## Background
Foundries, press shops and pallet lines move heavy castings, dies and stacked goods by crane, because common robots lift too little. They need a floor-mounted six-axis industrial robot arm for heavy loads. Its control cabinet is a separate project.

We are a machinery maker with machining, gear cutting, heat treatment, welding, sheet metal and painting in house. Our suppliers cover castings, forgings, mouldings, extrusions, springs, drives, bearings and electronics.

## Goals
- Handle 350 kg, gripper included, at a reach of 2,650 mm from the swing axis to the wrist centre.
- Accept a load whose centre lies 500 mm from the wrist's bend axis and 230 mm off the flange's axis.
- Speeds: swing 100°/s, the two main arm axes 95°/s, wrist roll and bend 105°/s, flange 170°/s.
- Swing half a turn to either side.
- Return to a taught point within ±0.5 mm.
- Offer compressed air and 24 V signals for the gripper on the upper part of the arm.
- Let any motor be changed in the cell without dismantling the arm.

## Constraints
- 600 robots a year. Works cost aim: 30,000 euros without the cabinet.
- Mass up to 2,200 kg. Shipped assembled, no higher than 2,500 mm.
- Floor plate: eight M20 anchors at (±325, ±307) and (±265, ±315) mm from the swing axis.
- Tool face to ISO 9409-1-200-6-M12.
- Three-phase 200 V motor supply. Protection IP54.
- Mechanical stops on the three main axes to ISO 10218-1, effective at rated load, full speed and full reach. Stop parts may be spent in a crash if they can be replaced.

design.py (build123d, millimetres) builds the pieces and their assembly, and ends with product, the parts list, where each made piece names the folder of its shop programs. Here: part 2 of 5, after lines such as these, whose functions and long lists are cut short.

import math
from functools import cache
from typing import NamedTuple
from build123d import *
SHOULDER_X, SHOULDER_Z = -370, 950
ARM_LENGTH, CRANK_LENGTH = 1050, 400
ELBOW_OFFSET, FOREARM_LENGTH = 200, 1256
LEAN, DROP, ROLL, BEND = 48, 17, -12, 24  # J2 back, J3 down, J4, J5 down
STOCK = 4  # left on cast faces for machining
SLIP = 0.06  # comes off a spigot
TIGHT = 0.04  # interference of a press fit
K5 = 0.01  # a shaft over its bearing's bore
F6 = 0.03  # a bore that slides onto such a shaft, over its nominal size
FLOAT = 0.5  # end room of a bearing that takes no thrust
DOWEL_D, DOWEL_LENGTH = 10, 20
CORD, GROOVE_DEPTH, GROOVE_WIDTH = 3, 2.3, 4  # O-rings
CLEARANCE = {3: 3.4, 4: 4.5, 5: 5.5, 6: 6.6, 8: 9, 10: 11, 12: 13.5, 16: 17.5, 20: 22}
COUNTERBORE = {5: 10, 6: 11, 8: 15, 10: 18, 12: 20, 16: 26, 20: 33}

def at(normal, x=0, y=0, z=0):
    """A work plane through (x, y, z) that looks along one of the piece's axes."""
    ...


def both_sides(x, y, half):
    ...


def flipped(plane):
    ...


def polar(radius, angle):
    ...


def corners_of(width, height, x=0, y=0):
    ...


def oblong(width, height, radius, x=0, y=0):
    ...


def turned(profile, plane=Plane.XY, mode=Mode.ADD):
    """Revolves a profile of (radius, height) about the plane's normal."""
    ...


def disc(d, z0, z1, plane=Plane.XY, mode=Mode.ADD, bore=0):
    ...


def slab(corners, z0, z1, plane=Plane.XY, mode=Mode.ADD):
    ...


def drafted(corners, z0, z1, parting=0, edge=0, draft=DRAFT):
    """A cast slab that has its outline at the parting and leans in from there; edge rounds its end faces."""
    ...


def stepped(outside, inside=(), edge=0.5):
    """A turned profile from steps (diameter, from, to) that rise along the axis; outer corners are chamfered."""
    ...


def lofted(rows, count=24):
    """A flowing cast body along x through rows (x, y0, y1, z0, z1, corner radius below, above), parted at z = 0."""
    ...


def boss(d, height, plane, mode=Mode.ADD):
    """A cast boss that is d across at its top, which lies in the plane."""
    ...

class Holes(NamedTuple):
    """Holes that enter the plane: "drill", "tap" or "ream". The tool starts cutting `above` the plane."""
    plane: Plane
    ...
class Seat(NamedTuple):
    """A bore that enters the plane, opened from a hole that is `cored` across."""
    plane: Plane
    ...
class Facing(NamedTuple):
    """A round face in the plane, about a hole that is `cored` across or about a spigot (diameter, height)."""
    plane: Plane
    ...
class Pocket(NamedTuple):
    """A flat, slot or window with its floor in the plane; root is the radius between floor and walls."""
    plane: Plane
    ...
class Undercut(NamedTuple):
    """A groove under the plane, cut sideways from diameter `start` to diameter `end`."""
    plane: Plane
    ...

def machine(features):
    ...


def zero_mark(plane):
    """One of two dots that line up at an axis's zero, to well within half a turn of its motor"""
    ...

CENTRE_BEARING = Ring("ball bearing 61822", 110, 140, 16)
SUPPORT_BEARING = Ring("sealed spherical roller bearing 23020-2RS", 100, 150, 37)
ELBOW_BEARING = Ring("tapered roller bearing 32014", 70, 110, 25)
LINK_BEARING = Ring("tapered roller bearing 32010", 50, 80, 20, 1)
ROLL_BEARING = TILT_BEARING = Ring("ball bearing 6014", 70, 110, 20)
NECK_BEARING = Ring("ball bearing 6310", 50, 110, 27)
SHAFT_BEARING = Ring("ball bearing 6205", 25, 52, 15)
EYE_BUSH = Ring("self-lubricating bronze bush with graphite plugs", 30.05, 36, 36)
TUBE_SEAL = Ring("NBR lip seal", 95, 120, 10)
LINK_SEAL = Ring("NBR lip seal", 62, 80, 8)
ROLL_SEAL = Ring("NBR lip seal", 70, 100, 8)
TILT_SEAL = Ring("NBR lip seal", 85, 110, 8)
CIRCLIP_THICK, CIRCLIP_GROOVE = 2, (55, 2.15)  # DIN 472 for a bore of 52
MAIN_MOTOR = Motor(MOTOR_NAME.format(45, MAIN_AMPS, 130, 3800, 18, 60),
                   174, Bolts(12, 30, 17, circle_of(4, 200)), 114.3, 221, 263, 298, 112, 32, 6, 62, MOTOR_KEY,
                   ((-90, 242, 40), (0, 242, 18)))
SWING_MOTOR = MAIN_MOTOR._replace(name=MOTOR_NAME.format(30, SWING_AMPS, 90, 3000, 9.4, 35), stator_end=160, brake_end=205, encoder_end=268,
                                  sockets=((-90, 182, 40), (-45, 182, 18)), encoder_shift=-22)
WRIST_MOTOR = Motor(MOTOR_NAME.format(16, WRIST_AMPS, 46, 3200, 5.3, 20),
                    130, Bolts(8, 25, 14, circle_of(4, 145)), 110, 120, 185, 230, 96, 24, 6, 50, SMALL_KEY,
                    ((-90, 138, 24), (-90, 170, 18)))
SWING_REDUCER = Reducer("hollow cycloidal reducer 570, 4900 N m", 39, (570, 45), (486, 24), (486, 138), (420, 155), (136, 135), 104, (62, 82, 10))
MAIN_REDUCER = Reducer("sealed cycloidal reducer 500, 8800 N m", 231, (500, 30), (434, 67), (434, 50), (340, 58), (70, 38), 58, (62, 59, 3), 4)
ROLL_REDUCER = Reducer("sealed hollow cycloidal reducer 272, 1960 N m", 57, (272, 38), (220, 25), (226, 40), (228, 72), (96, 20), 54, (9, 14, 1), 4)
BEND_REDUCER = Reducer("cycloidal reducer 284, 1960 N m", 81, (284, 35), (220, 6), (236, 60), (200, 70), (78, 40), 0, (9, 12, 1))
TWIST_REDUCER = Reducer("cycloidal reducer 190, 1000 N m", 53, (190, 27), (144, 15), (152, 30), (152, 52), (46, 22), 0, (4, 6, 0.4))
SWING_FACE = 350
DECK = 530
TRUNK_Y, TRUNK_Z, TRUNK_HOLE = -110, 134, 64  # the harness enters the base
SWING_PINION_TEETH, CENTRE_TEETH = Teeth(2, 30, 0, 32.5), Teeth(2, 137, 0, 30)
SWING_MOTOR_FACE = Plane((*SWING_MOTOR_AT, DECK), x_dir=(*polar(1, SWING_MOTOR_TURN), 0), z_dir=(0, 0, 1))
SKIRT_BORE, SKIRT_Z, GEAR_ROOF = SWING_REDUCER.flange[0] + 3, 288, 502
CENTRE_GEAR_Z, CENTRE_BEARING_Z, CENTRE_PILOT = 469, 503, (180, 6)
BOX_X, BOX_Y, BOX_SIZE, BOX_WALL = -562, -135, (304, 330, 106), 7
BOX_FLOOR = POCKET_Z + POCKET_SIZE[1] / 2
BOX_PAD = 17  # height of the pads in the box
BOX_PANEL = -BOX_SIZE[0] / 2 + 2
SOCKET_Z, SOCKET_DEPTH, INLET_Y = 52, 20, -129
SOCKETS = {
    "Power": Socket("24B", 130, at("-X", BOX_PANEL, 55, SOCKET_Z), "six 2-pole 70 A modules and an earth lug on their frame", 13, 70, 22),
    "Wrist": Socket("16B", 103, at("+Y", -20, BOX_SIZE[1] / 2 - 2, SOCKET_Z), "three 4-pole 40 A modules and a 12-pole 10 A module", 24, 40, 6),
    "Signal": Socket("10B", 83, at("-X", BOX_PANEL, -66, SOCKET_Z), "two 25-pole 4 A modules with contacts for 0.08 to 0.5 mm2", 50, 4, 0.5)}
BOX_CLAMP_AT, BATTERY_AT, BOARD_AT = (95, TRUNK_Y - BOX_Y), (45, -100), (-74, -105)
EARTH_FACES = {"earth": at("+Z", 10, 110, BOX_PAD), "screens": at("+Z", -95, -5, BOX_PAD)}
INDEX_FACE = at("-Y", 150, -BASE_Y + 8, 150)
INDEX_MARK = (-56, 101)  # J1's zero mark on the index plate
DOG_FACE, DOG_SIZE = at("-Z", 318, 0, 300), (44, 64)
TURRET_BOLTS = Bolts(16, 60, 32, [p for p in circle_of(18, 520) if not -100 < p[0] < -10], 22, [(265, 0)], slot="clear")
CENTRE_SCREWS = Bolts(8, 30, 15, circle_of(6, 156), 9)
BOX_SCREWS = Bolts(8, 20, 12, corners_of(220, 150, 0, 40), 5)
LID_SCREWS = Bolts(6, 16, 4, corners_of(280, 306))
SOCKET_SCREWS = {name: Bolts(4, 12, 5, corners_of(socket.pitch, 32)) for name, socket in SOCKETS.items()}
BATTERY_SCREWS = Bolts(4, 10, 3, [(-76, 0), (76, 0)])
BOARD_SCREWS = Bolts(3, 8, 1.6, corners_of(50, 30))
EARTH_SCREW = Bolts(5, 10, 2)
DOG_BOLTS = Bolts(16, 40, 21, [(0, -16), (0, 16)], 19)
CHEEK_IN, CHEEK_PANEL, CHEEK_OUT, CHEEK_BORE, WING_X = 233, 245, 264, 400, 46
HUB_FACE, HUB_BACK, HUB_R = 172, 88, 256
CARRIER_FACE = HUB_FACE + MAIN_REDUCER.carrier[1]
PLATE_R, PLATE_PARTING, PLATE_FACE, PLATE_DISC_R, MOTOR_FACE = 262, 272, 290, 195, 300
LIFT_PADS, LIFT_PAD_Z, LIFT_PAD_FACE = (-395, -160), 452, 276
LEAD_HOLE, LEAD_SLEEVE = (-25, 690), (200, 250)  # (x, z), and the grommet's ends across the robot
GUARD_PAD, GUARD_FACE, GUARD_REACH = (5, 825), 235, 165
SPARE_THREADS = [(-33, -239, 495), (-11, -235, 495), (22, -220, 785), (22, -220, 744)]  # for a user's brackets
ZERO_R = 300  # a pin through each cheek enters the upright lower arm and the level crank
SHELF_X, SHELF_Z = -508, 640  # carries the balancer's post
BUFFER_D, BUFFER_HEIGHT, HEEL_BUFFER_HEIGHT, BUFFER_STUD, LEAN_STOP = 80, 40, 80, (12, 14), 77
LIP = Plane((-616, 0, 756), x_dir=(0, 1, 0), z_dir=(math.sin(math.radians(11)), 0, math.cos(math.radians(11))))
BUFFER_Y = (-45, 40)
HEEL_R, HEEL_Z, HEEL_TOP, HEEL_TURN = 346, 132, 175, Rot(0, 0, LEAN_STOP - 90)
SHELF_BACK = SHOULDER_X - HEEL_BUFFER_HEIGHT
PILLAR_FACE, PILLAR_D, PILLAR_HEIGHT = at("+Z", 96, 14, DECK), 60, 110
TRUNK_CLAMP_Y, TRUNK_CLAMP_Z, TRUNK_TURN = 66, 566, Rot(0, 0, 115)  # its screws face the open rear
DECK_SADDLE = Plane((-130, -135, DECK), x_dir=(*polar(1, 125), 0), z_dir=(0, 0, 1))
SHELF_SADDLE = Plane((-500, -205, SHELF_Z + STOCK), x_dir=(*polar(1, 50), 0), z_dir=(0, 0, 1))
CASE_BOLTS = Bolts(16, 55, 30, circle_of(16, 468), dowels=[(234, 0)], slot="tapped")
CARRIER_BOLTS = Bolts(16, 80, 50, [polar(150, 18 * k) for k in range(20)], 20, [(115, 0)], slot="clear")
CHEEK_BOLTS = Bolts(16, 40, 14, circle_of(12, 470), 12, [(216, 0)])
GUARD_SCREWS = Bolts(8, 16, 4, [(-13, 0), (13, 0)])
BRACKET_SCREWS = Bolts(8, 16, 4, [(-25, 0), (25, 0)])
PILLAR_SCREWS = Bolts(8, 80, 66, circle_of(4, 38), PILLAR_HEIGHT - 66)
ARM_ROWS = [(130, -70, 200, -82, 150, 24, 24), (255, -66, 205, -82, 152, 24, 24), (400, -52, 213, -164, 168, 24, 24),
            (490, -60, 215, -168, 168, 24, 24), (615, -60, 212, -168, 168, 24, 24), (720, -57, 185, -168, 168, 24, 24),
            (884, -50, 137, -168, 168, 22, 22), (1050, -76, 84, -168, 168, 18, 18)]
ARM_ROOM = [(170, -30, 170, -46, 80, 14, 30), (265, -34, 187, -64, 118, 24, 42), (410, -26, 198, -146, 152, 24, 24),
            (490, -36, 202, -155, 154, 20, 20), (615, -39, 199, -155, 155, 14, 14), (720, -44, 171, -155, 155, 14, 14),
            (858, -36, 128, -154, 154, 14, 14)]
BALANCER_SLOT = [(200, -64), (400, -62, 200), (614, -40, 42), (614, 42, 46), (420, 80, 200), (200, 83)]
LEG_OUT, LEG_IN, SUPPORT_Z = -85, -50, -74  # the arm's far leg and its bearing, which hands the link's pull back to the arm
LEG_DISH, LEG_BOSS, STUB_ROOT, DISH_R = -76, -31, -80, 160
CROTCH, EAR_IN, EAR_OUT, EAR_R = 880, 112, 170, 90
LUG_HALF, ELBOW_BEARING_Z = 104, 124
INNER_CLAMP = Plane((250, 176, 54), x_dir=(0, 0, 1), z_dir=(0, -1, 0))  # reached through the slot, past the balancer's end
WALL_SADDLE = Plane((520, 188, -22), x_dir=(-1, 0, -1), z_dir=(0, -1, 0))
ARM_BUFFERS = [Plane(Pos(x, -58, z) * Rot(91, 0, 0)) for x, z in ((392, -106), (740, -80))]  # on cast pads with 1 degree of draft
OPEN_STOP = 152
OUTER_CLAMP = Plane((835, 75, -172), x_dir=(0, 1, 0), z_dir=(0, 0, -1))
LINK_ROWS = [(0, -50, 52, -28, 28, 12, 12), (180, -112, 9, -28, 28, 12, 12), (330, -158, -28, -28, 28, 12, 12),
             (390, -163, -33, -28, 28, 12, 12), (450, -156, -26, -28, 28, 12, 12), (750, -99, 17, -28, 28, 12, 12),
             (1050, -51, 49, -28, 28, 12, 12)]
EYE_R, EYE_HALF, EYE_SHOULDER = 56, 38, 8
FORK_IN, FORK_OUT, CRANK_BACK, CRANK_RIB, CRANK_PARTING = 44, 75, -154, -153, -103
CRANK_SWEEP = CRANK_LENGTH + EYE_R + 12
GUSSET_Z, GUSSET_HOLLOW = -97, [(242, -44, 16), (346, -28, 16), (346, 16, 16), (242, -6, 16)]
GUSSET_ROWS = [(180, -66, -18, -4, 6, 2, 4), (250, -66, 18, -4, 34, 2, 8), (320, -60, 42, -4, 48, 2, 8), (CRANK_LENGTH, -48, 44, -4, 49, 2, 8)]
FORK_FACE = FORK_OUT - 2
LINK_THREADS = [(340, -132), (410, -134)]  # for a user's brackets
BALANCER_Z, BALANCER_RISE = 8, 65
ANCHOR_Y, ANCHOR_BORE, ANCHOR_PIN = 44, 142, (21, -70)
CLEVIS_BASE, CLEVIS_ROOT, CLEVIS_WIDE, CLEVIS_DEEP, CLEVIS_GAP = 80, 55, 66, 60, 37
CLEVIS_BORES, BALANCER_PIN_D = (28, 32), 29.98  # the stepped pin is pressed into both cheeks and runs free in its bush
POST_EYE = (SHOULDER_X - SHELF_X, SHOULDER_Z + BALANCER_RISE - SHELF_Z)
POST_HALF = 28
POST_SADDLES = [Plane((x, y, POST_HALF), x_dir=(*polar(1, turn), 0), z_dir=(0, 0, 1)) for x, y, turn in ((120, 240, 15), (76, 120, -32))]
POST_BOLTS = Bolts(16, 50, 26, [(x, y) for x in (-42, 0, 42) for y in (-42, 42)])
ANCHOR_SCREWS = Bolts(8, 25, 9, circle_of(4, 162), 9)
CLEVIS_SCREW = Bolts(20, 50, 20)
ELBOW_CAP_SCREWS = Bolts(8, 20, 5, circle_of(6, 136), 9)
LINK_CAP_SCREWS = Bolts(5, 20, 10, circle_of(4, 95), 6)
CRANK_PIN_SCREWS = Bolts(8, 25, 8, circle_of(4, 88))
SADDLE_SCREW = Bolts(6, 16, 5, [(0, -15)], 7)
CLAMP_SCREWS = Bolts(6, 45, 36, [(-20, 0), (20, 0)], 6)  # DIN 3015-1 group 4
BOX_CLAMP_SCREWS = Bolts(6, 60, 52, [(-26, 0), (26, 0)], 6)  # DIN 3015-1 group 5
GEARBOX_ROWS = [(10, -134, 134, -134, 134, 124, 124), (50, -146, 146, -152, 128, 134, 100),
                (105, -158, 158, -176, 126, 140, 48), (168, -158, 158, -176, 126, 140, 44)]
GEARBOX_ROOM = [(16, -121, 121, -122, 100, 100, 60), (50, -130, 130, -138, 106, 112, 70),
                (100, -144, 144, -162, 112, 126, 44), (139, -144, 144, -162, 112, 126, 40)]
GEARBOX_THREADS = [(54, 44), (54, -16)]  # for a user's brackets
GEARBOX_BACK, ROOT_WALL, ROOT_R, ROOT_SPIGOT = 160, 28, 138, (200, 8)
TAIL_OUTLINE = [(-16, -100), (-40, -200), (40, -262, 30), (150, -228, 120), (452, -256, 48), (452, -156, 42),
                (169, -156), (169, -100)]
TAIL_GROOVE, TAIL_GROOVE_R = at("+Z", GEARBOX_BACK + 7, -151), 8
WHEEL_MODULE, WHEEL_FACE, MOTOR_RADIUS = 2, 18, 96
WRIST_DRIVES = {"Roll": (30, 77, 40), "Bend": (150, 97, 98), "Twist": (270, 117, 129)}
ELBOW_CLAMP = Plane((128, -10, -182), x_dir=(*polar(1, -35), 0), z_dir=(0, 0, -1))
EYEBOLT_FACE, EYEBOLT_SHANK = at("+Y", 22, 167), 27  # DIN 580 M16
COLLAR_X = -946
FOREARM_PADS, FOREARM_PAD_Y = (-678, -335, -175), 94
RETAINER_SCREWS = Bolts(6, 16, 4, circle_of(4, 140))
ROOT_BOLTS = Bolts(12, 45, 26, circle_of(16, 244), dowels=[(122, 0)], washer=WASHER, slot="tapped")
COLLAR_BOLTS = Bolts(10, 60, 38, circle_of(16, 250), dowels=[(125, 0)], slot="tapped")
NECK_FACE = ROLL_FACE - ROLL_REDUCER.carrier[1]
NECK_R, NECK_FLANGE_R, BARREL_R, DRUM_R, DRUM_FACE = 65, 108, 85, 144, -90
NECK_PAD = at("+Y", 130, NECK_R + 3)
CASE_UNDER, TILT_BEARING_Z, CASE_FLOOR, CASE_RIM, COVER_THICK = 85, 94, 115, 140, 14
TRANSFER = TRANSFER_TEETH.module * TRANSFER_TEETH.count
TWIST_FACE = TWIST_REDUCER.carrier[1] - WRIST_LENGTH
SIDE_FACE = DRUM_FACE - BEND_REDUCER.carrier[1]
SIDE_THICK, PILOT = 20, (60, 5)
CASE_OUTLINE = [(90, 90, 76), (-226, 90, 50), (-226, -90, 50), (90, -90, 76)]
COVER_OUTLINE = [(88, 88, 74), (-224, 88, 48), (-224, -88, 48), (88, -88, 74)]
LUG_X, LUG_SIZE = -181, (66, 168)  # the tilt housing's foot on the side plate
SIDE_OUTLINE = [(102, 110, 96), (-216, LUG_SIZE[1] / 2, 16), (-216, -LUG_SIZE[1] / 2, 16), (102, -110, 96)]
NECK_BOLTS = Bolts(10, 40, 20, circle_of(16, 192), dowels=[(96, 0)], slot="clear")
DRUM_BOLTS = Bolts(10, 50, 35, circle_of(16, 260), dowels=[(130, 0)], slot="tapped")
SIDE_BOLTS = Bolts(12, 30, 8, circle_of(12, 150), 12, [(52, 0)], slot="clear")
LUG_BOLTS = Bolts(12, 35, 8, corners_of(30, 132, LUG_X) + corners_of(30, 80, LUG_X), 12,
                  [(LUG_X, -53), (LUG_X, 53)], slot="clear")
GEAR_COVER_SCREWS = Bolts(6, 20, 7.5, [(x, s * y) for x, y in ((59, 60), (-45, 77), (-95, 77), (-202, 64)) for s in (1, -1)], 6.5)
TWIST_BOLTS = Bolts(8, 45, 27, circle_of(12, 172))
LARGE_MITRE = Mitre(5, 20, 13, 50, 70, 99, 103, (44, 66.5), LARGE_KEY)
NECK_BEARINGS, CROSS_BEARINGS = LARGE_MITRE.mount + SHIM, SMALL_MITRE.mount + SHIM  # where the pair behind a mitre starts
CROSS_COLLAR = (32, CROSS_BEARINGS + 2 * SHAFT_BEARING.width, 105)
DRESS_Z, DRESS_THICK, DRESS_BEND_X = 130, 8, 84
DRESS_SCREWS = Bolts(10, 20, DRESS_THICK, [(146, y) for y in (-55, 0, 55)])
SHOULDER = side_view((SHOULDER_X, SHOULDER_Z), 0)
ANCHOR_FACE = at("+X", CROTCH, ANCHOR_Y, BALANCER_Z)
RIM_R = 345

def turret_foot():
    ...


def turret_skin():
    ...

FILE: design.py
@cache
def turret_cores():
    """The room between the cheeks, and the gear room under the deck"""
    lip = [(p.X, p.Z) for p in (LIP.from_local_coords((0, y)) for y in (106, -42))]
    between = [lip[0], (*lip[1], 3), (lip[1][0], 716, 10), (-588, 678, 10), (-490, 510, 200),
               (-436, 424, 20), (-120, 420), (-120, 500), (WING_X, 500), (WING_X, DECK - 60), (290, DECK - 60),
               (290, 860), (-130, 1270), (-720, 1270)]
    plan = [(-740, CHEEK_PANEL), (-120, CHEEK_PANEL, 160), (20, 198, 30), (WING_X, 200, 4), (WING_X, 250), (300, 250)]
    shelf = [(-590, SHELF_Z + STOCK), (SHELF_BACK, SHELF_Z + STOCK, 3), (SHELF_BACK, 602, 6), (-536, 602, 8), (-524, 570), (-560, 560)]
    beam = [(min(x, -480), *rest) for x, *rest in shelf]  # narrower beside the crank
    rib = [(-560, 605), (SHELF_BACK, 605), (SHELF_BACK, 420), (-500, 490)]
    abutment = [(-545, 605), (SHELF_BACK, 610), (SHELF_BACK, 562, 3), (SHELF_BACK - 16, 562)]
    gutter = oblong(100, 80, 8, 20, -216)  # the cutter's run-out beside the motor
    with BuildPart() as foot:
        turret_foot()
        disc(2 * CRANK_SWEEP, CRANK_RIB - 20, 66, Plane(SHOULDER), Mode.SUBTRACT)
        slab(gutter, DECK - 2, DECK + 2 * STOCK, mode=Mode.SUBTRACT)
    with BuildPart() as upper:
        slab(between, -252, 252, Plane.XZ)
        slab(plan + [(x, -y, *r) for x, y, *r in reversed(plan)], 300, 1300, mode=Mode.INTERSECT)
        add(foot.part, mode=Mode.SUBTRACT)
        for corners, z0, z1 in ((shelf, BALANCER_Z - 72, 260), (beam, -260, 0), (rib, BALANCER_Z - 16, BALANCER_Z + 16),
                                (abutment, HEEL_Z - 42, HEEL_Z + 42)):
            slab(corners, z0, z1, Plane.XZ, Mode.SUBTRACT)
        for side in ("-Y", "+Y"):
            turned([(0, CHEEK_IN), (254, CHEEK_IN), (272, 260), (0, 260)], at(side, SHOULDER_X, 0, SHOULDER_Z), Mode.SUBTRACT)
    with BuildPart() as lower:
        turned([(0, 130), (306, 230), (306, SKIRT_Z), (292, SKIRT_Z), (283, SKIRT_Z + 12), (282, SWING_FACE - STOCK, 3), (239, SWING_FACE - STOCK),
                (239, 373), (218, 387, 10), (218, 474, 14), (190, GEAR_ROOF, 6), (55, GEAR_ROOF), (55, DECK + STOCK), (0, DECK + STOCK)])
    return [upper.part, lower.part]


def buffer_thread(face):
    return Holes(face, [(0, 0)], BUFFER_STUD[0], BUFFER_STUD[1] + 2, "tap")


def cheek_cuts(side, way):
    face = at(side, SHOULDER_X, way * CHEEK_OUT, SHOULDER_Z)
    pads = [at(side, x, way * LIFT_PAD_FACE, LIFT_PAD_Z) for x in LIFT_PADS]
    guard = at(side, GUARD_PAD[0], way * GUARD_FACE, GUARD_PAD[1])
    return [Facing(face, 2 * PLATE_R + 6, 386), Seat(face, CHEEK_BORE, CHEEK_OUT - CHEEK_IN + 1, 386), *CHEEK_BOLTS.tapped(face),
            *[Pocket(pad, oblong(130, 60, 12)) for pad in pads],
            *[Holes(pad, [(-34, 0), (0, 0), (34, 0)], 12, 18, "tap") for pad in pads],
            Facing(guard, 60), *GUARD_SCREWS.tapped(guard),
            Holes(at(side, SHOULDER_X + ZERO_R, way * 252, SHOULDER_Z), [(0, 0)], DOWEL_D, 32, "ream", above=3),
            Seat(at(side, LEAD_HOLE[0], way * LEAD_SLEEVE[1], LEAD_HOLE[1]), TRUNK_HOLE, LEAD_SLEEVE[1] - LEAD_SLEEVE[0], 44, 0)]


SHELF_FACE = at("+Z", SHELF_X, -BALANCER_Z, SHELF_Z)
BRACKET_FACE = Plane(TRUNK_TURN * Pos(0, TRUNK_CLAMP_Y + 32, DECK))
LIP_FACES = [LIP.shift_origin(LIP.from_local_coords((y, 0))) for y in BUFFER_Y]
HEEL_FACE = at("+X", SHELF_BACK, -HEEL_Z, SHOULDER_Z - HEEL_R)
DECK_FLATS = [[(-75, -56, 30), (-8, -179, 12), (270, -179, 30), (270, 140, 30), (-75, 140, 30)], oblong(130, 96, 12, 131, -202)]
SWING_NIPPLE = at("+Z", 150, 110, DECK)
MARK_ANGLE = -math.degrees(math.acos(INDEX_FACE.from_local_coords(INDEX_MARK).X / RIM_R))
SWING_MARK = zero_mark(Plane(Rot(0, 0, MARK_ANGLE) * at("+X", RIM_R, 0, 302).location))
TURRET_CUTS = [
    Seat(at("-Z", z=SKIRT_Z), SKIRT_BORE, SWING_FACE - STOCK - SKIRT_Z, 560, 0),
    Seat(at("-Z", z=SWING_FACE - STOCK), SKIRT_BORE, STOCK, 476, 0),
    Seat(at("-Z", z=SWING_FACE), SWING_REDUCER.spigot[0], SWING_REDUCER.spigot[1] + 2, 460),
    Seat(at("-Z", z=GEAR_ROOF), CENTRE_BEARING.sliding_seat, CENTRE_BEARING_Z + CENTRE_BEARING.width + FLOAT - GEAR_ROOF, 108),
    Seat(at("-Z", z=CENTRE_BEARING_Z + CENTRE_BEARING.width + FLOAT), TUBE_SEAL.outer, 16, 108),
    *[Pocket(at("+Z", z=DECK), flat) for flat in DECK_FLATS], *PILLAR_SCREWS.tapped(PILLAR_FACE),
    Pocket(BRACKET_FACE, oblong(100, 56, 10.5, 0, -4)),
    Seat(SWING_MOTOR_FACE, SWING_MOTOR.spigot, 7), Seat(SWING_MOTOR_FACE.offset(-7), SWING_PINION_TEETH.tip + 10, 38, lead=0),
    *SWING_MOTOR.bolts.tapped(SWING_MOTOR_FACE), *BRACKET_SCREWS.tapped(BRACKET_FACE),
    Holes(SWING_NIPPLE, [(0, 0)], 10, 33, "tap"),
    Facing(DECK_SADDLE, 50), *SADDLE_SCREW.tapped(DECK_SADDLE), *SADDLE_SCREW.tapped(SHELF_SADDLE),
    *TURRET_BOLTS.clear(at("+Z", z=SWING_FACE), 24),
    Pocket(SHELF_FACE, oblong(136, 150, 12, 7), 8), *POST_BOLTS.tapped(SHELF_FACE),
    *map(buffer_thread, [*LIP_FACES, HEEL_FACE]),
    Pocket(DOG_FACE, oblong(90, DOG_SIZE[1] + 0.1, 10.5), 17), *DOG_BOLTS.tapped(DOG_FACE),
    *[Holes(at("-Y", *place), [(0, 0)], 6, 10, "tap", above=3) for place in SPARE_THREADS], SWING_MARK,
    *cheek_cuts("-Y", -1), *cheek_cuts("+Y", 1)]


def make_turret():
    with BuildPart() as part:
        add(turret_skin())
        for core in turret_cores():
            add(core, mode=Mode.SUBTRACT)
        machine(TURRET_CUTS)
    return part.part


@cache
def shoulder_plate_skin():
    with BuildPart() as part:
        turned([(52, MOTOR_FACE + STOCK), (PLATE_DISC_R - 3, MOTOR_FACE + STOCK), (PLATE_DISC_R + 4, PLATE_FACE, 6),
                (PLATE_R - 1, PLATE_FACE, 6), (PLATE_R, PLATE_PARTING), (PLATE_R - 0.5, CHEEK_OUT - STOCK),
                (205, CHEEK_OUT - STOCK, 3), (204, CARRIER_FACE - 10),
                (166, CARRIER_FACE - 10), (165, CARRIER_FACE - STOCK), (102, CARRIER_FACE - STOCK), (88, PLATE_PARTING, 10), (51, PLATE_PARTING)])
    return part.part


PLATE_PORT = (-99, 0)  # grease in
CHEEK_PLAY = 0.3  # lets the two reducers find their line before the bolts are tightened
SHOULDER_PLATE_CUTS = [
    Facing(at("-Z", z=CARRIER_FACE - 6), 420, 328),
    Facing(at("-Z", z=CHEEK_OUT), 2 * PLATE_R + 10, 412, spigot=(CHEEK_BORE - CHEEK_PLAY, CHEEK_OUT - CARRIER_FACE + 6)),
    Seat(at("-Z", z=CARRIER_FACE - 6), MAIN_REDUCER.carrier[0], 6, 198),
    Facing(at("+Z", z=MOTOR_FACE), 2 * PLATE_DISC_R + 10, 100),
    Seat(at("+Z", z=MOTOR_FACE), MAIN_MOTOR.spigot, 29, 100),
    *MAIN_MOTOR.bolts.tapped(at("+Z", z=MOTOR_FACE)),
    *CARRIER_BOLTS.clear(at("+Z", z=CARRIER_FACE)), *CHEEK_BOLTS.clear(at("+Z", z=CHEEK_OUT)),
    Holes(at("+Z", z=PLATE_FACE), [polar(238, 30 * k + a) for k in range(12) for a in (-5, 5)], 8, 14, "tap"),
    Holes(at("+Z", z=MOTOR_FACE), [PLATE_PORT], 10, 12, "tap"), Holes(at("+Z", z=MOTOR_FACE), [PLATE_PORT], 7, MOTOR_FACE - CARRIER_FACE + 1)]


def make_shoulder_plate():
    with BuildPart() as part:
        add(shoulder_plate_skin())
        machine(SHOULDER_PLATE_CUTS)
    return part.part


def hub_cuts(face):
    """The seat of a main reducer's case."""
    return [Facing(face, 2 * HUB_R + 6, 420), Seat(face, MAIN_REDUCER.spigot[0], MAIN_REDUCER.spigot[1] + 1, 406), *CASE_BOLTS.tapped(face)]


@cache
def lower_arm_skin():
    top = HUB_FACE + STOCK
    with BuildPart() as part:
        add(lofted(ARM_ROWS))
        turned([(0, 0), (HUB_R + 4, 0), (HUB_R, top, 4), (0, top)])
        add(drafted([(-108, -112, 104), (150, -80, 30), (150, 208, 20), (60, 200, 80), (-108, 70, 100)], LEG_OUT, 0, 0, 8))
        add(HEEL_TURN * drafted([(-1, 20 - HUB_R), (-1, -HEEL_R - 42, 6), (36, -HEEL_R - 42, 20), (130, -200)], HUB_BACK, HEEL_TOP, HUB_BACK))
        for face in ARM_BUFFERS:
            x, y, z = face.origin
            add(drafted(oblong(BUFFER_D + 10, 26, 5, x, y + 13 + z * math.tan(math.radians(1))), z - BUFFER_D / 2 - 2, 0, draft=1))
        turned([(0, -EAR_OUT - STOCK), (EAR_R - 4, -EAR_OUT - STOCK, 6), (EAR_R, 0), (EAR_R - 4, EAR_OUT + STOCK, 6), (0, EAR_OUT + STOCK)],
               at("+Z", ARM_LENGTH))
        for face in both_sides(ARM_LENGTH, 0, EAR_IN):
            turned([(0, -6), (48, -6), (50, 66), (0, 66)], face, Mode.SUBTRACT)
        boss(76, 14, OUTER_CLAMP.offset(STOCK))
        turned([(0, 80), (129, 80), (130, 103, 4), (211, 103, 6), (213, top + 1), (0, top + 1)], mode=Mode.SUBTRACT)
        turned([(0, LEG_BOSS + 10), (68, LEG_BOSS + 10), (70, LEG_DISH), (82, LEG_DISH), (DISH_R, LEG_OUT - 1), (0, LEG_OUT - 1)],
               mode=Mode.SUBTRACT)
        # the harness leaves by a slot in the far wall
        add(drafted(oblong(170, 66, 32, 690, 105), -172, -135, -172, draft=4), mode=Mode.SUBTRACT)
    return part.part


@cache
def lower_arm_cores():
    """The balancer's room with the gap between hub and leg, and the gap of the elbow fork"""
    with BuildPart() as slot:
        add(drafted(corners_of(420, 120, 410, -60), -100, 100))
        slab(BALANCER_SLOT, -10, 130, Plane.XZ, Mode.INTERSECT)
    with BuildPart() as core:
        add(lofted(ARM_ROOM))
        turned([(0, LEG_IN), (HUB_R + 15, LEG_IN, 36), (HUB_R + 17, 0), (HUB_R + 14, HUB_BACK, 24), (0, HUB_BACK)])
        add(slot.part)
        add(drafted([(CROTCH + STOCK - 3, -130), (1190, -130), (1190, 180), (CROTCH + STOCK - 3, 180)], -EAR_IN, EAR_IN, 0, 4))
        disc(ANCHOR_BORE - 2 * STOCK, -40, 20, ANCHOR_FACE)
        add(HEEL_TURN * drafted([(-12, -200), (-12, -HEEL_R - 54, 10), (46, -HEEL_R - 54, 20), (150, -200)], -10, HUB_BACK))
        turned([(0, LEG_IN), (106, LEG_IN), (96, LEG_BOSS, 6), (0, LEG_BOSS)], mode=Mode.SUBTRACT)
        add(Rot(0, 0, LEAN - 90) * drafted(corners_of(60, 180, -111), LEG_IN, 0, 0, 6))  # the way down to the post's bolts
        boss(72, 20, INNER_CLAMP, Mode.SUBTRACT)
        boss(56, 20, WALL_SADDLE, Mode.SUBTRACT)
        disc(2 * HUB_R - 20, HUB_BACK, HUB_FACE, mode=Mode.SUBTRACT)
        boss(60, 16, flipped(ARM_BUFFERS[1].offset(-25)), Mode.SUBTRACT)
    return [core.part]


EAR_FACES = both_sides(ARM_LENGTH, 0, EAR_OUT)
LOWER_ARM_CUTS = [
    *hub_cuts(at("+Z", z=HUB_FACE)),
    *[cut for face in EAR_FACES
      for cut in (Facing(face, 2 * EAR_R, 96), Seat(face, ELBOW_BEARING.outer, EAR_OUT - EAR_IN + 1, 96), *ELBOW_CAP_SCREWS.tapped(face))],
    Seat(at("-Z", z=LEG_DISH), SUPPORT_BEARING.seat, SUPPORT_Z + SUPPORT_BEARING.width + 2 * FLOAT - LEG_DISH, 136),
    Facing(OUTER_CLAMP, 84), *CLAMP_SCREWS.tapped(OUTER_CLAMP),
    Pocket(ANCHOR_FACE, oblong(156, 156, 30)), Seat(ANCHOR_FACE, ANCHOR_BORE, 23, 132), *ANCHOR_SCREWS.tapped(ANCHOR_FACE),
    *CLAMP_SCREWS.tapped(INNER_CLAMP), *SADDLE_SCREW.tapped(WALL_SADDLE), *map(buffer_thread, ARM_BUFFERS),
    Holes(at("+Z", z=HEEL_TOP), [(0, -ZERO_R)], DOWEL_D, 12, "ream"), Holes(at("+Z", z=168), [(ARM_LENGTH - 110, 0)], 10, 14, "tap")]


def make_lower_arm():
    with BuildPart() as part:
        add(lower_arm_skin())
        add(lower_arm_cores(), mode=Mode.SUBTRACT)
        machine(LOWER_ARM_CUTS)
    return part.part


@cache
def crank_skin():
    rim, stub, back = -HUB_FACE - STOCK, SUPPORT_Z + SUPPORT_BEARING.width + STOCK, CRANK_BACK - 3
    rib = [(212, -112), (300, -70, 120), (CRANK_LENGTH, -50, 12), (CRANK_LENGTH, 43, 12), (280, 43, 100), (226, 67)]
    lever = [(214, -121), (300, -78, 150), (CRANK_LENGTH + 56, -48, 46), (CRANK_LENGTH + 56, 50, 46), (280, 50, 100), (228, 74)]
    with BuildPart() as blended:
        add(drafted(rib, CRANK_RIB - 16, CRANK_PARTING, CRANK_PARTING))
        turned([(HUB_R - 4, rim), (HUB_R, CRANK_RIB, 16), (CRANK_SWEEP, CRANK_RIB), (CRANK_SWEEP, rim)], mode=Mode.SUBTRACT)
    with BuildPart() as part:
        turned([(30, CRANK_PARTING), (211, CRANK_PARTING, 6), (213, rim), (HUB_R - 2, rim), (HUB_R, CRANK_PARTING), (HUB_R - 1, -HUB_BACK - 1, 8),
                (DISH_R, -HUB_BACK - 1), (55, STUB_ROOT, 6), (54, stub), (32, stub)])
        add(drafted(lever, CRANK_BACK + 2, -HUB_BACK - 3, CRANK_PARTING, 6))
        add(blended.part)
        add(Pos(0, 0, GUSSET_Z) * lofted(GUSSET_ROWS, 10))
        add(drafted(GUSSET_HOLLOW, CRANK_PARTING, -FORK_IN, -FORK_IN, 10, 3), mode=Mode.SUBTRACT)
        turned([(0, back), (EYE_R + 1, back, 4), (EYE_R + 2, CRANK_PARTING), (EYE_R - 2, -FORK_IN + STOCK, 4), (0, -FORK_IN + STOCK)],
               at("+Z", CRANK_LENGTH))
        turned([(0, back), (27, back), (26, CRANK_PARTING), (28, -30), (0, -30)], at("+Z", CRANK_LENGTH), Mode.SUBTRACT)
    return part.part


CRANK_PIN_FACE = at("-Z", CRANK_LENGTH, 0, CRANK_BACK)
CRANK_CUTS = [
    *hub_cuts(at("-Z", z=-HUB_FACE)), Facing(CRANK_PIN_FACE, 2 * EYE_R + 8, stock=4), *CRANK_PIN_SCREWS.tapped(CRANK_PIN_FACE),
    Holes(at("-Z", z=CRANK_RIB), [(ZERO_R, 0)], DOWEL_D, 12, "ream"),
    Facing(at("+Z", z=SUPPORT_Z + SUPPORT_BEARING.width), 130, 60),
    Facing(at("+Z", z=SUPPORT_Z), 150, 124, spigot=(SUPPORT_BEARING.bore + TIGHT / 2, SUPPORT_BEARING.width)),
    Facing(at("+Z", CRANK_LENGTH, 0, -FORK_IN), 2 * EYE_R + 8),
    Seat(at("+Z", CRANK_LENGTH, 0, -FORK_IN), LINK_SEAL.bore, -FORK_IN - CRANK_BACK + 1, 50)]


def make_crank():
    with BuildPart() as part:
        add(crank_skin())
        machine(CRANK_CUTS)
    return part.part


@cache
def link_skin():
    end = EYE_HALF + STOCK
    with BuildPart() as part:
        add(lofted(LINK_ROWS, 36))
        for x in (0, ARM_LENGTH):
            turned([(0, -end), (EYE_R - 1, -end, 4), (EYE_R, 0), (EYE_R - 1, end, 4), (0, end)], at("+Z", x))
            turned([(0, -end), (33, -end), (31, 0), (33, end), (0, end)], at("+Z", x), Mode.SUBTRACT)
    return part.part


EYE_FACES = both_sides(0, 0, EYE_HALF) + both_sides(ARM_LENGTH, 0, EYE_HALF)
EYE_PORTS = [at("-X", -EYE_R), at("+X", ARM_LENGTH + EYE_R)]  # grease goes in between each pair of bearings
LINK_CUTS = [
    *[cut for face in EYE_FACES for cut in (Facing(face, 2 * EYE_R + 8, 62), Seat(face, LINK_BEARING.seat, EYE_HALF - EYE_SHOULDER, 62))],
    *[Seat(at("+Z", x, 0, EYE_SHOULDER), 72, 2 * EYE_SHOULDER + 1, 62, 0) for x in (0, ARM_LENGTH)],
    *LINK_CAP_SCREWS.tapped(EYE_FACES[0]), *[Holes(port, [(0, 0)], 6, 18, "tap") for port in EYE_PORTS],
    Holes(at("+Z", z=LINK_ROWS[0][4]), LINK_THREADS, 8, 12, "tap")]


def make_link():
    with BuildPart() as part:
        add(link_skin())
        machine(LINK_CUTS)
    return part.part

def on_open_buffer(along):
    """A point on top of the arm's upper buffer, as the elbow housing meets it."""
    top = ARM_BUFFERS[1].offset(BUFFER_HEIGHT).origin
    return tuple((Pos(0, -ELBOW_OFFSET) * Rot(0, 0, OPEN_STOP) * Pos(top.X + along - ARM_LENGTH, top.Y)).position)[:2]


@cache
def elbow_housing_skin():
    lug = LUG_HALF + STOCK
    nose = [on_open_buffer(48), (*on_open_buffer(-42), 8), (372, -240), (340, -212, 10), (280, -212, 10)]
    flare = [(0, 120), (55, FORK_OUT, 50), (CRANK_LENGTH, FORK_OUT)]  # the tail widens into the gear case
    with BuildPart() as tail:
        add(drafted(TAIL_OUTLINE, -lug, lug, 0))
        turned(flare + [(r, -z, *radius) for r, z, *radius in reversed(flare)], TAIL_GROOVE, Mode.INTERSECT)
    with BuildPart() as part:
        add(lofted(GEARBOX_ROWS, 10))
        slab([(167.5, 0), (164, 185), (200, 185), (200, -185), (164, -185)], -170, 170, Plane.XZ, Mode.SUBTRACT)
        turned([(0, -STOCK), (ROOT_R + 2, -STOCK), (ROOT_R + 2, 30), (110, 50), (0, 50)], at("+X"))
        add(tail.part)
        add(drafted(nose, -108, 0, draft=1))
        turned([(0, -lug), (60, -lug), (78, -FORK_OUT - 4, 6), (80, 0), (78, FORK_OUT + 4, 6), (60, lug), (0, lug)], at("+Z", 0, -ELBOW_OFFSET))
        add(drafted(oblong(46, 160, 12, 136), 110, DRESS_Z + STOCK, 110, 2, 5))
        turned([(0, -140), (TAIL_GROOVE_R + 3, -140), (TAIL_GROOVE_R, 0), (TAIL_GROOVE_R + 3, 140), (0, 140)], TAIL_GROOVE, Mode.SUBTRACT)
        boss(66, 24, ELBOW_CLAMP.offset(STOCK))
        turned([(0, -45), (26, -45), (22, 2), (0, 8)], EYEBOLT_FACE)
    return part.part


@cache
def elbow_housing_cores():
    """The gear room with a print over the joint face, the gap of the tail's fork and the lug's bore"""
    with BuildPart() as core:
        add(lofted(GEARBOX_ROOM, 8))
        disc(300, 10, ROOT_WALL, at("+X"), Mode.SUBTRACT)
        boss(30, 12, at("+X", GEARBOX_BACK - 13))  # room for the twist shaft's screw
        turned([(0, -140), (110, -100), (ROOT_R + 6, -70), (ROOT_R + 6, 1 - STOCK), (96, 1 - STOCK), (96, 30), (0, 30)], at("+X"))
    with BuildPart() as fork:
        add(drafted([(188, -300), (500, -300), (500, -120), (235, -120)], -FORK_IN, FORK_IN, 0, 12))
    with BuildPart() as lug:
        half = [(0, LUG_HALF + 24), (28, LUG_HALF + 24), (29, LUG_HALF), (29, LUG_HALF - 46), (38, LUG_HALF - 50)]
        turned(half + [(r, -z) for r, z in reversed(half)], at("+Z", 0, -ELBOW_OFFSET))
    return [core.part, fork.part, lug.part]


WRIST_MOTOR_FACES = [at("+X", GEARBOX_BACK, *polar(MOTOR_RADIUS, angle)) for angle, _, _ in WRIST_DRIVES.values()]
GEARBOX_PORTS = [(100, -55), (-100, -55)]  # grease in and out
ELBOW_HOUSING_CUTS = [
    *[cut for face in both_sides(0, -ELBOW_OFFSET, LUG_HALF) for cut in (Facing(face, 136, 57), Seat(face, ELBOW_BEARING.bore, 51, 57))],
    *[cut for face in both_sides(CRANK_LENGTH, -ELBOW_OFFSET, FORK_FACE)
      for cut in (Facing(face, 78, stock=3), Seat(face, LINK_SEAL.bore, FORK_FACE - FORK_IN + 1))],
    Holes(at("+Z", z=FORK_OUT), [(322, -172), (348, -172)], 8, 12, "tap"), Holes(at("+Z", z=GEARBOX_ROWS[1][4]), GEARBOX_THREADS, 8, 10, "tap", above=3),
    Pocket(at("+Z", z=DRESS_Z), oblong(70, 180, 12, 136)), *DRESS_SCREWS.tapped(at("+Z", z=DRESS_Z)),
    Facing(ELBOW_CLAMP, 76), *CLAMP_SCREWS.tapped(ELBOW_CLAMP),
    Facing(at("-X"), 2 * ROOT_R + 8, 190), Seat(at("-X"), ROOT_SPIGOT[0] + 2 * GROOVE_WIDTH, GROOVE_DEPTH, 190, 0),
    Seat(at("-X", GROOVE_DEPTH), ROOT_SPIGOT[0], ROOT_WALL - 1, 190), *ROOT_BOLTS.tapped(at("-X")),
    Pocket(at("+X", GEARBOX_BACK), [(-152, -200, 12), (185, -200, 30), (185, 150, 30), (-152, 150, 12)], 10),
    *[cut for face in WRIST_MOTOR_FACES
      for cut in (Seat(face, WRIST_MOTOR.spigot, 7), Seat(face.offset(-7), 84, 16, lead=0), *WRIST_MOTOR.bolts.tapped(face))],
    Holes(at("+X", GEARBOX_BACK), GEARBOX_PORTS, 10, 25, "tap"),
    Facing(EYEBOLT_FACE, 52, stock=9), Holes(EYEBOLT_FACE, [(0, 0)], 16, EYEBOLT_SHANK + 3, "tap")]


def make_elbow_housing():
    with BuildPart() as part:
        add(elbow_housing_skin())
        add(elbow_housing_cores(), mode=Mode.SUBTRACT)
        machine(ELBOW_HOUSING_CUTS)
    return part.part


@cache
def forearm_skin():
    front, back = COLLAR_X - STOCK, ROOT_SPIGOT[1] + STOCK
    with BuildPart() as part:
        turned([(0, front), (ROOT_R, front), (ROOT_R, -903, 8), (104, -858, 70), (90, -800, 120), (90, -772, 6), (83, -762, 10),
                (87, -110, 200), (94, -52, 20), (108, -40), (ROOT_R, -29), (ROOT_R, back), (0, back)], at("+X"))
        for x in FOREARM_PADS:
            turned([(0, -20), (22, -20), (15, 2), (0, 6)], at("+Y", x, FOREARM_PAD_Y))
    return part.part


@cache
def forearm_cores():
    """The tube's bore, with a print over each end"""
    front, back = COLLAR_X - STOCK + 1, ROOT_SPIGOT[1] + STOCK - 1
    with BuildPart() as core:
        turned([(0, front - 110), (ROOT_R + 6, front - 50), (ROOT_R + 6, front), (106, front), (106, -905, 10), (86, -862, 60), (75, -800, 100),
                (69, -760, 100), (73, -110, 100), (76, -24, 12), (46, -24), (46, back), (105, back), (106, STOCK), (ROOT_R + 6, STOCK),
                (ROOT_R + 6, back + 50), (0, back + 110)], at("+X"))
    return [core.part]


COLLAR_SEAT = Seat(at("-X", COLLAR_X), ROLL_REDUCER.spigot[0], ROLL_REDUCER.spigot[1] + 2, 210)
ROOT_SEAT = Seat(at("+X", ROOT_SPIGOT[1]), ROLL_BEARING.outer, ROLL_BEARING.width, 90)
ROOT_RELIEF = Seat(ROOT_SEAT.plane.offset(-ROOT_SEAT.depth), ROLL_SEAL.outer, 13, 90, 0)
ROOT_BACK = Undercut(at("+X", -ROOT_BOLTS.grip), 2 * ROOT_R + 2, 218, 16)
FOREARM_TURNING = [Facing(COLLAR_SEAT.plane, 2 * ROOT_R + 8), COLLAR_SEAT, Facing(ROOT_SEAT.plane, 216), ROOT_SEAT, ROOT_RELIEF,
                   Facing(at("+X"), 2 * ROOT_R + 8, spigot=(ROOT_SPIGOT[0] - SLIP, ROOT_SPIGOT[1])), ROOT_BACK]
FOREARM_FLATS = [Facing(at("+Y", x, FOREARM_PAD_Y), 40, stock=7) for x in FOREARM_PADS]
*COLLAR_THREADS, COLLAR_SLOT = COLLAR_BOLTS.tapped(COLLAR_SEAT.plane)
FOREARM_HOLES = [*COLLAR_THREADS, *ROOT_BOLTS.through(at("-X")), *RETAINER_SCREWS.tapped(ROOT_SEAT.plane),
                 Holes(at("+Y", 0, FOREARM_PAD_Y), [(x, 0) for x in FOREARM_PADS], 10, 14, "tap"), zero_mark(at("+Z", COLLAR_X + 16, 0, ROOT_R))]


def make_forearm():
    with BuildPart() as part:
        add(forearm_skin())
        add(forearm_cores(), mode=Mode.SUBTRACT)
        machine([*FOREARM_TURNING, *FOREARM_FLATS, COLLAR_SLOT, *FOREARM_HOLES])
    return part.part


@cache
def wrist_body_skin():
    top, face = TILT_BEARING_Z + TILT_BEARING.width + 3, NECK_FACE + STOCK
    with BuildPart() as part:
        turned([(0, DRUM_FACE - STOCK), (DRUM_R - 1, DRUM_FACE - STOCK), (DRUM_R, -66, 6), (100, -56, 20), (BARREL_R - 2, -36, 20),
                (BARREL_R, 0), (BARREL_R - 2, 79, 18), (47, 80.5, 3), (46, TILT_BEARING_Z + 3), (40, TILT_BEARING_Z + STOCK),
                (39, top), (0, top + 1)])
        turned([(0, 40), (NECK_R, 40), (NECK_R, 160, 40), (82, 192, 12), (83, 206), (NECK_FLANGE_R, 215), (NECK_FLANGE_R, face), (0, face)], at("+X"))
        boss(36, 14, NECK_PAD.offset(2))
    return part.part


@cache
def wrist_body_cores():
    """The mitre gears' room and the neck's bore, with a print over each flange"""
    face, drum = NECK_FACE + STOCK - 1, DRUM_FACE - STOCK + 1
    with BuildPart() as core:
        turned([(0, drum - 70), (DRUM_R + 6, drum - 30), (DRUM_R + 6, drum), (74, drum), (74, 30, 20),
                (66, 62, 8), (40, 62), (34, 56), (19, 56), (19, 148), (0, 150)])
        turned([(0, 30), (49, 30), (49, face), (NECK_FLANGE_R + 6, face), (NECK_FLANGE_R + 6, face + 40), (0, face + 90)], at("+X"))
    return [core.part]


def grease_ports(x, half, z):
    """Inlet and outlet of a gear room of the wrist, each with a flush plug"""
    return [Holes(at(side, x, way * half, z), [(0, 0)], 10, 15, "tap") for side, way in (("+Y", 1), ("-Y", -1))]


def circlip_groove(x):
    """Over the two bearings of a cross shaft"""
    d, width = CIRCLIP_GROOVE
    return Undercut(at("+Z", x, 0, CROSS_COLLAR[1] + width), SHAFT_BEARING.outer - 1, d, width)


BARREL_TOP = at("+Z", z=TILT_BEARING_Z + TILT_BEARING.width)
BARREL_PORTS = grease_ports(0, BARREL_R, 0)
WRIST_MARKS = [zero_mark(at("+Z", NECK_FACE - 15, 0, NECK_FLANGE_R)), zero_mark(at("+Z", 98, 0, NECK_R))]
WRIST_BODY_CUTS = [
    Facing(at("-Z", z=DRUM_FACE), 2 * DRUM_R + 6, 144), Seat(at("-Z", z=DRUM_FACE), BEND_REDUCER.spigot[0], BEND_REDUCER.spigot[1] + 1, 144),
    *DRUM_BOLTS.tapped(at("-Z", z=DRUM_FACE)),
    Facing(NECK_PAD, 44), Facing(BARREL_TOP, 90, 36),
    Facing(at("+Z", z=TILT_BEARING_Z), 116, 90, spigot=(TILT_BEARING.bore + TIGHT / 2, TILT_BEARING.width)),
    Facing(at("+Z", z=CASE_UNDER - 3), 132, 104, spigot=(TILT_SEAL.bore, TILT_BEARING_Z - CASE_UNDER + 3)),
    Seat(BARREL_TOP, SHAFT_BEARING.seat, BARREL_TOP.origin.Z - CROSS_BEARINGS, 36), Seat(at("+Z", z=CROSS_BEARINGS), 46, 8, 36, 0),
    circlip_groove(0), *BARREL_PORTS, *WRIST_MARKS,
    Facing(at("+X", NECK_FACE), 2 * NECK_FLANGE_R + 6, 96), Seat(at("+X", NECK_FACE), NECK_BEARING.seat, NECK_FACE - NECK_BEARINGS, 96),
    Seat(at("+X", NECK_BEARINGS), LARGE_MITRE.crown + 2, NECK_BEARINGS - 40, 96, 0),
    Undercut(at("+X", NECK_FACE - NECK_BOLTS.grip), 2 * NECK_FLANGE_R + 2, 172, 14), *NECK_BOLTS.through(at("-X", NECK_FACE))]


def make_wrist_body():
    with BuildPart() as part:
        add(wrist_body_skin())
        add(wrist_body_cores(), mode=Mode.SUBTRACT)
        machine(WRIST_BODY_CUTS)
    return part.part


@cache
def tilt_housing_skin():
    face = -TWIST_FACE + STOCK
    with BuildPart() as part:
        add(drafted(CASE_OUTLINE, CASE_UNDER, CASE_RIM + STOCK, CASE_UNDER))
        turned([(0, -48), (47, -48, 14), (48, 0), (46, 90), (0, 90)], at("+Z", -TRANSFER))
        turned([(0, TRANSFER), (45, TRANSFER), (52, 156, 6), (84, 166, 10), (100, 186, 14), (100, face), (0, face)], at("-X"))
        add(drafted(oblong(44, 136, 14, -190), 0, 100))
        add(drafted(oblong(*LUG_SIZE, 14, LUG_X), SIDE_FACE - STOCK, 0))
        for x in (0, -TRANSFER):
            turned([(0, CASE_FLOOR), (75, CASE_FLOOR, 3), (76, CASE_RIM + 6), (0, CASE_RIM + 6)], at("+Z", x), Mode.SUBTRACT)
    return part.part


@cache
def tilt_housing_cores():
    """The room of the second mitre pair, and the sand under the gear case"""
    face = 20 - TWIST_FACE
    with BuildPart() as padding:  # the ring is thicker on the gear case's side, through which the risers feed it
        disc(170, 170, 196, at("-X"), bore=136)
        split(bisect_by=Plane.XY.offset(10))
    with BuildPart() as core:
        turned([(0, -39), (38, -39, 8), (38, 52, 6), (19, 52), (19, CASE_FLOOR), (18, CASE_RIM), (0, CASE_RIM)], at("+Z", -TRANSFER))
        turned([(0, TRANSFER), (36, TRANSFER), (39, 165), (78, 178, 6), (78, 190), (68, 196), (68, face), (0, face)], at("-X"))
        add(padding.part, mode=Mode.SUBTRACT)
    with BuildPart() as cheek:
        add(drafted(oblong(380, 230, 10, -82), -110, CASE_FLOOR - 8))
        add(tilt_housing_skin(), mode=Mode.SUBTRACT)
    return [core.part + cheek.part]


TILT_PORTS = grease_ports(-TRANSFER, 48, 25)
KEY_PORT = Holes(at("-Z", -TRANSFER, 0, -48), [(0, 0)], 10, 13, "tap")  # a key reaches the mitre's screw through it
TILT_MARKS = [zero_mark(at("+X", CASE_OUTLINE[0][0], 0, CASE_UNDER + 6)), zero_mark(at("+Y", TWIST_FACE + 8, 100))]
TILT_HOUSING_CUTS = [
    Pocket(at("+Z", z=CASE_RIM), oblong(350, 210, 30, -68)), *GEAR_COVER_SCREWS.tapped(at("+Z", z=CASE_RIM)),
    Seat(at("+Z", -TRANSFER, 0, CASE_FLOOR), SHAFT_BEARING.seat, CASE_FLOOR - CROSS_BEARINGS, 36),
    Seat(at("+Z", -TRANSFER, 0, CROSS_BEARINGS), 46, 12, 36, 0), circlip_groove(-TRANSFER),
    Seat(at("+Z", z=CASE_FLOOR), TILT_BEARING.seat, CASE_FLOOR - CASE_UNDER + 1),
    Pocket(at("-Z", z=SIDE_FACE), oblong(LUG_SIZE[0] + 34, LUG_SIZE[1] + 34, 12, LUG_X)), *LUG_BOLTS.tapped(at("-Z", z=SIDE_FACE)),
    Facing(at("-X", TWIST_FACE), 206, 134, 9), Seat(at("-X", TWIST_FACE), TWIST_REDUCER.spigot[0], TWIST_REDUCER.spigot[1] + 1, 134),
    *TWIST_BOLTS.tapped(at("-X", TWIST_FACE)), *TILT_PORTS, KEY_PORT, *TILT_MARKS]


def make_tilt_housing():
    with BuildPart() as part:
        add(tilt_housing_skin())
        add(tilt_housing_cores(), mode=Mode.SUBTRACT)
        machine(TILT_HOUSING_CUTS)
    return part.part


def gear_cover_skin():
    return drafted(COVER_OUTLINE, -STOCK, COVER_THICK, -STOCK, 4, 3)


COVER_PORTS = [(30, -20), (-TRANSFER - 30, 20)]  # grease in and out
GEAR_COVER_CUTS = [Pocket(at("-Z", -68), oblong(340, 204, 30)), *GEAR_COVER_SCREWS.clear(Plane.XY),
                   Holes(at("+Z", z=COVER_THICK), COVER_PORTS, 10, COVER_THICK + 3, "tap")]


def make_gear_cover():
    with BuildPart() as part:
        add(gear_cover_skin())
        machine(GEAR_COVER_CUTS)
    return part.part


def side_plate_skin():
    return drafted(SIDE_OUTLINE, -STOCK, SIDE_THICK, -STOCK, 5, 3)


SIDE_PLATE_CUTS = [Pocket(at("-Z", -57), oblong(346, 236, 30)), Seat(at("-Z"), PILOT[0], PILOT[1] + 1),
                   *SIDE_BOLTS.clear(Plane.XY), *LUG_BOLTS.clear(Plane.XY)]


def make_side_plate():
    with BuildPart() as part:
        add(side_plate_skin())
        machine(SIDE_PLATE_CUTS)
    return part.part


def clevis_skin():
    """Joins each end of the balancer to its pin"""
    half, cheek = CLEVIS_DEEP / 2, CLEVIS_WIDE / 2 + 2
    return at("+X") * drafted([(-half, -28, 26), (half, -28, 26), (half, CLEVIS_BASE + 3), (-half, CLEVIS_BASE + 3)], -cheek, cheek)


CLEVIS_CUTS = [*[Pocket(at(side, way * CLEVIS_WIDE / 2, 0, 27), oblong(90, 140, 26), 3) for side, way in (("+X", 1), ("-X", -1))],
               Seat(at("+X", CLEVIS_WIDE / 2), CLEVIS_BORES[0], CLEVIS_WIDE + 0.5), Seat(at("+X", CLEVIS_WIDE / 2), CLEVIS_BORES[1], 18),
               Pocket(at("+Z", z=CLEVIS_BASE), oblong(100, 90, 26), 4), *CLEVIS_SCREW.through(at("-Z", z=CLEVIS_BASE)),
               Pocket(at("+Y", 0, -CLEVIS_DEEP / 2 - 0.5), oblong(CLEVIS_GAP, 2 * CLEVIS_ROOT, 8.2), CLEVIS_DEEP + 1),
               Holes(at("-Z", z=CLEVIS_ROOT), [(0, 0)], CLEARANCE[CLEVIS_SCREW.size], 6, above=8,
                     counterbore=(COUNTERBORE[CLEVIS_SCREW.size], CLEVIS_BASE - CLEVIS_ROOT - CLEVIS_SCREW.grip))]


def make_clevis():
    with BuildPart() as part:
        add(clevis_skin())
        machine(CLEVIS_CUTS)
    return part.part


def eye_cuts(near, far, d=100, stock=STOCK + 1):
    """Both faces and the bush's seat of a balancer eye."""
    return [Facing(near, d, stock=stock), Seat(near, EYE_BUSH.outer, EYE_BUSH.width + STOCK + 1), Facing(far, d, stock=stock)]


@cache
def balancer_post_skin():
    """Stands on the turret's shelf and reaches over the shoulder axis"""
    x, y = POST_EYE
    with BuildPart() as part:
        add(drafted([(-54, 10), (54, 10), (x + 14, y - 120, 200), (x + 37, y + 33, 31), (x - 25, y + 33, 31)], -POST_HALF, POST_HALF, 0, 3))
        add(drafted(oblong(116, 32, 4, 0, 13), -64, 64, 0))
    return part.part


BALANCER_POST_CUTS = [
    *eye_cuts(at("+Z", *POST_EYE, EYE_BUSH.width / 2), at("-Z", *POST_EYE, -EYE_BUSH.width / 2), 136, 11),
    *[cut for face in POST_SADDLES for cut in SADDLE_SCREW.tapped(face)],
    *[Pocket(face, oblong(140, 24, 10.5), 37) for face in both_sides(0, POST_BOLTS.grip + 12, POST_HALF + 0.5)],
    Pocket(at("-Y"), oblong(150, 160, 12), 7), *POST_BOLTS.through(at("+Y"))]


def make_balancer_post():
    with BuildPart() as part:
        add(balancer_post_skin())
        machine(BALANCER_POST_CUTS)
    return part.part


@cache
def balancer_anchor_skin():
    """Closes the lower arm at its fork and carries the balancer's upper eye"""
    x, z = ANCHOR_PIN
    with BuildPart() as part:
        add(drafted(oblong(149, 149, 30), -STOCK, 21, 21, draft=1))
        turned([(0, -14), (73, -14), (73.5, 0), (0, 0)])
        add(drafted(oblong(62, EYE_BUSH.width + 8, 16, x), z - 33, -10, -10, 12))
    return part.part


BALANCER_ANCHOR_CUTS = [
    Facing(at("-Z"), 194, 152, spigot=(ANCHOR_BORE - SLIP, 14)), Pocket(at("+Z", z=18), oblong(170, 170, 30)), *ANCHOR_SCREWS.clear(Plane.XY),
    *eye_cuts(at("+Y", ANCHOR_PIN[0], EYE_BUSH.width / 2, ANCHOR_PIN[1]), at("-Y", ANCHOR_PIN[0], -EYE_BUSH.width / 2, ANCHOR_PIN[1]))]


def make_balancer_anchor():
    with BuildPart() as part:
        add(balancer_anchor_skin())
        machine(BALANCER_ANCHOR_CUTS)
    return part.part


BOX_ROOM = oblong(BOX_SIZE[0] - 2 * BOX_WALL, BOX_SIZE[1] - 2 * BOX_WALL, 52, 3, -3)  # thicker walls under the sockets
BOX_CLAMP = Plane((*BOX_CLAMP_AT, BOX_PAD), x_dir=(0, 1, 0), z_dir=(0, 0, 1))
BOX_MOUNTS = [(BOX_CLAMP_SCREWS, BOX_CLAMP), *[(EARTH_SCREW, face) for face in EARTH_FACES.values()],
              (BATTERY_SCREWS, at("+Z", *BATTERY_AT, BOX_PAD)), (BOARD_SCREWS, at("+Z", *BOARD_AT, BOX_PAD))]
BOX_PADS = [(bolts.size, Plane(face.from_local_coords(point))) for bolts, face in BOX_MOUNTS for point in bolts.points]
SOCKET_FACES = {name: socket.face for name, socket in SOCKETS.items()}
INLET_FACE = at("-X", BOX_PANEL, INLET_Y, SOCKET_Z + 14)


@cache
def connector_box_skin():
    length, width, top = *BOX_SIZE[:2], BOX_SIZE[2] + STOCK
    return drafted(oblong(length + 6, width + 6, 24), -STOCK, top, top)


def connector_box_cores():
    """The room inside, with a pad for each screw"""
    top = BOX_SIZE[2] + STOCK
    with BuildPart() as core:
        add(drafted(BOX_ROOM, BOX_WALL, top + 30, top, 5))
        for size, pad in BOX_PADS:
            boss(2.5 * size + 1, 14, pad.offset(3), Mode.SUBTRACT)
        for x, y in BOX_SCREWS.points:
            boss(24, 10, at("+Z", x, y, BOX_PAD), Mode.SUBTRACT)
    return [core.part]


CONNECTOR_BOX_CUTS = [
    Pocket(at("-Z"), oblong(340, 366, 30)),
    *[Facing(pad, 26) for _, pad in BOX_PADS], *[cut for bolts, face in BOX_MOUNTS for cut in bolts.tapped(face)], *BOX_SCREWS.clear(Plane.XY),
    Pocket(at("+Z", z=BOX_SIZE[2]), oblong(340, 366, 30)), *LID_SCREWS.tapped(at("+Z", z=BOX_SIZE[2])),
    Pocket(at("-X", BOX_PANEL, -6, SOCKET_Z + 3), oblong(278, 62, 11), 6), Pocket(SOCKET_FACES["Wrist"], oblong(130, 56, 11), 6),
    *[Pocket(face.offset(-14), oblong(SOCKETS[name].pitch - 22, 36, 7), 14) for name, face in SOCKET_FACES.items()],
    *[Holes(face, SOCKET_SCREWS[name].points, SOCKET_SCREWS[name].size, 19, "tap") for name, face in SOCKET_FACES.items()],
    Holes(INLET_FACE, [(0, 0)], 16, 18, "tap"),
    Seat(at("+X", BOX_SIZE[0] / 2 + 3, TRUNK_Y - BOX_Y, TRUNK_Z - BOX_FLOOR), TRUNK_HOLE, 12, lead=0)]


def make_connector_box():
    with BuildPart() as part:
        add(connector_box_skin())
        add(connector_box_cores(), mode=Mode.SUBTRACT)
        machine(CONNECTOR_BOX_CUTS)
    return part.part


# ---------------------------------------------------------------- gears and shafts
# The teeth are cut before hardening and the mitres are straight: no machine here grinds teeth or cuts spiral bevels
def turned_piece(profile, cuts=()):
    with BuildPart() as part:
        turned(profile)
        machine(cuts)
    return part.part


def ends_of(profile, d):
    """From where to where a profile has that diameter, its chamfers included."""
    heights = [z for r, z in profile if abs(r - d / 2) < 0.6]
    return min(heights), max(heights)


def hub_bore(d):
    """A keyed hub is 0.02 tight on its shaft."""
    return d - K5


def pinion_bore(motor):
    """A pinion slides onto its motor's shaft, which spares the motor's bearings and encoder; its key drives it and its screw clamps it."""
    return motor.shaft_d + F6


def keyway_ends(profile, bore):
    """A keyway runs through its hub; in the blind socket for a motor's shaft it stops short of the floor."""
    heights = [z for _, z in profile]
    blind = min(r for r, _ in profile) < bore / 4
    return ends_of(profile, bore)[0] + 4.5 if blind else min(heights), max(heights)


def keyed_gear(profile, teeth, key, bore, ends=None, cuts=()):
    with BuildPart() as part:
        turned(profile)
        machine([teeth, *cuts])
        key.keyway(bore, *ends or keyway_ends(profile, bore))
    return part.part


CENTRE_HUB = CENTRE_BEARING_Z - CENTRE_GEAR_Z
CENTRE_GEAR = stepped(
    [(CENTRE_TEETH.tip, 0, CENTRE_TEETH.z1), (118, CENTRE_TEETH.z1, CENTRE_HUB), (CENTRE_BEARING.bore + TIGHT / 2, CENTRE_HUB, CENTRE_HUB + 15)],
    [(CENTRE_PILOT[0], 0, CENTRE_PILOT[1]), (100, CENTRE_PILOT[1], CENTRE_HUB + 15)])
CENTRE_GEAR_CUTS = CENTRE_SCREWS.clear(at("+Z", z=CENTRE_PILOT[1]))


def make_centre_gear():
    return turned_piece(CENTRE_GEAR, [CENTRE_TEETH, *CENTRE_GEAR_CUTS])


SWING_PINION_LENGTH = SWING_MOTOR.shaft_end - SWING_MOTOR.shoulder + FLOAT
SWING_PINION = stepped([(SWING_PINION_TEETH.tip, 0, SWING_PINION_TEETH.z1), (48, SWING_PINION_TEETH.z1, SWING_PINION_LENGTH)],
                       [(pinion_bore(SWING_MOTOR), 0, SWING_PINION_LENGTH)])


def make_swing_pinion():
    return keyed_gear(SWING_PINION, SWING_PINION_TEETH, SWING_MOTOR.key, SWING_MOTOR.shaft_d)
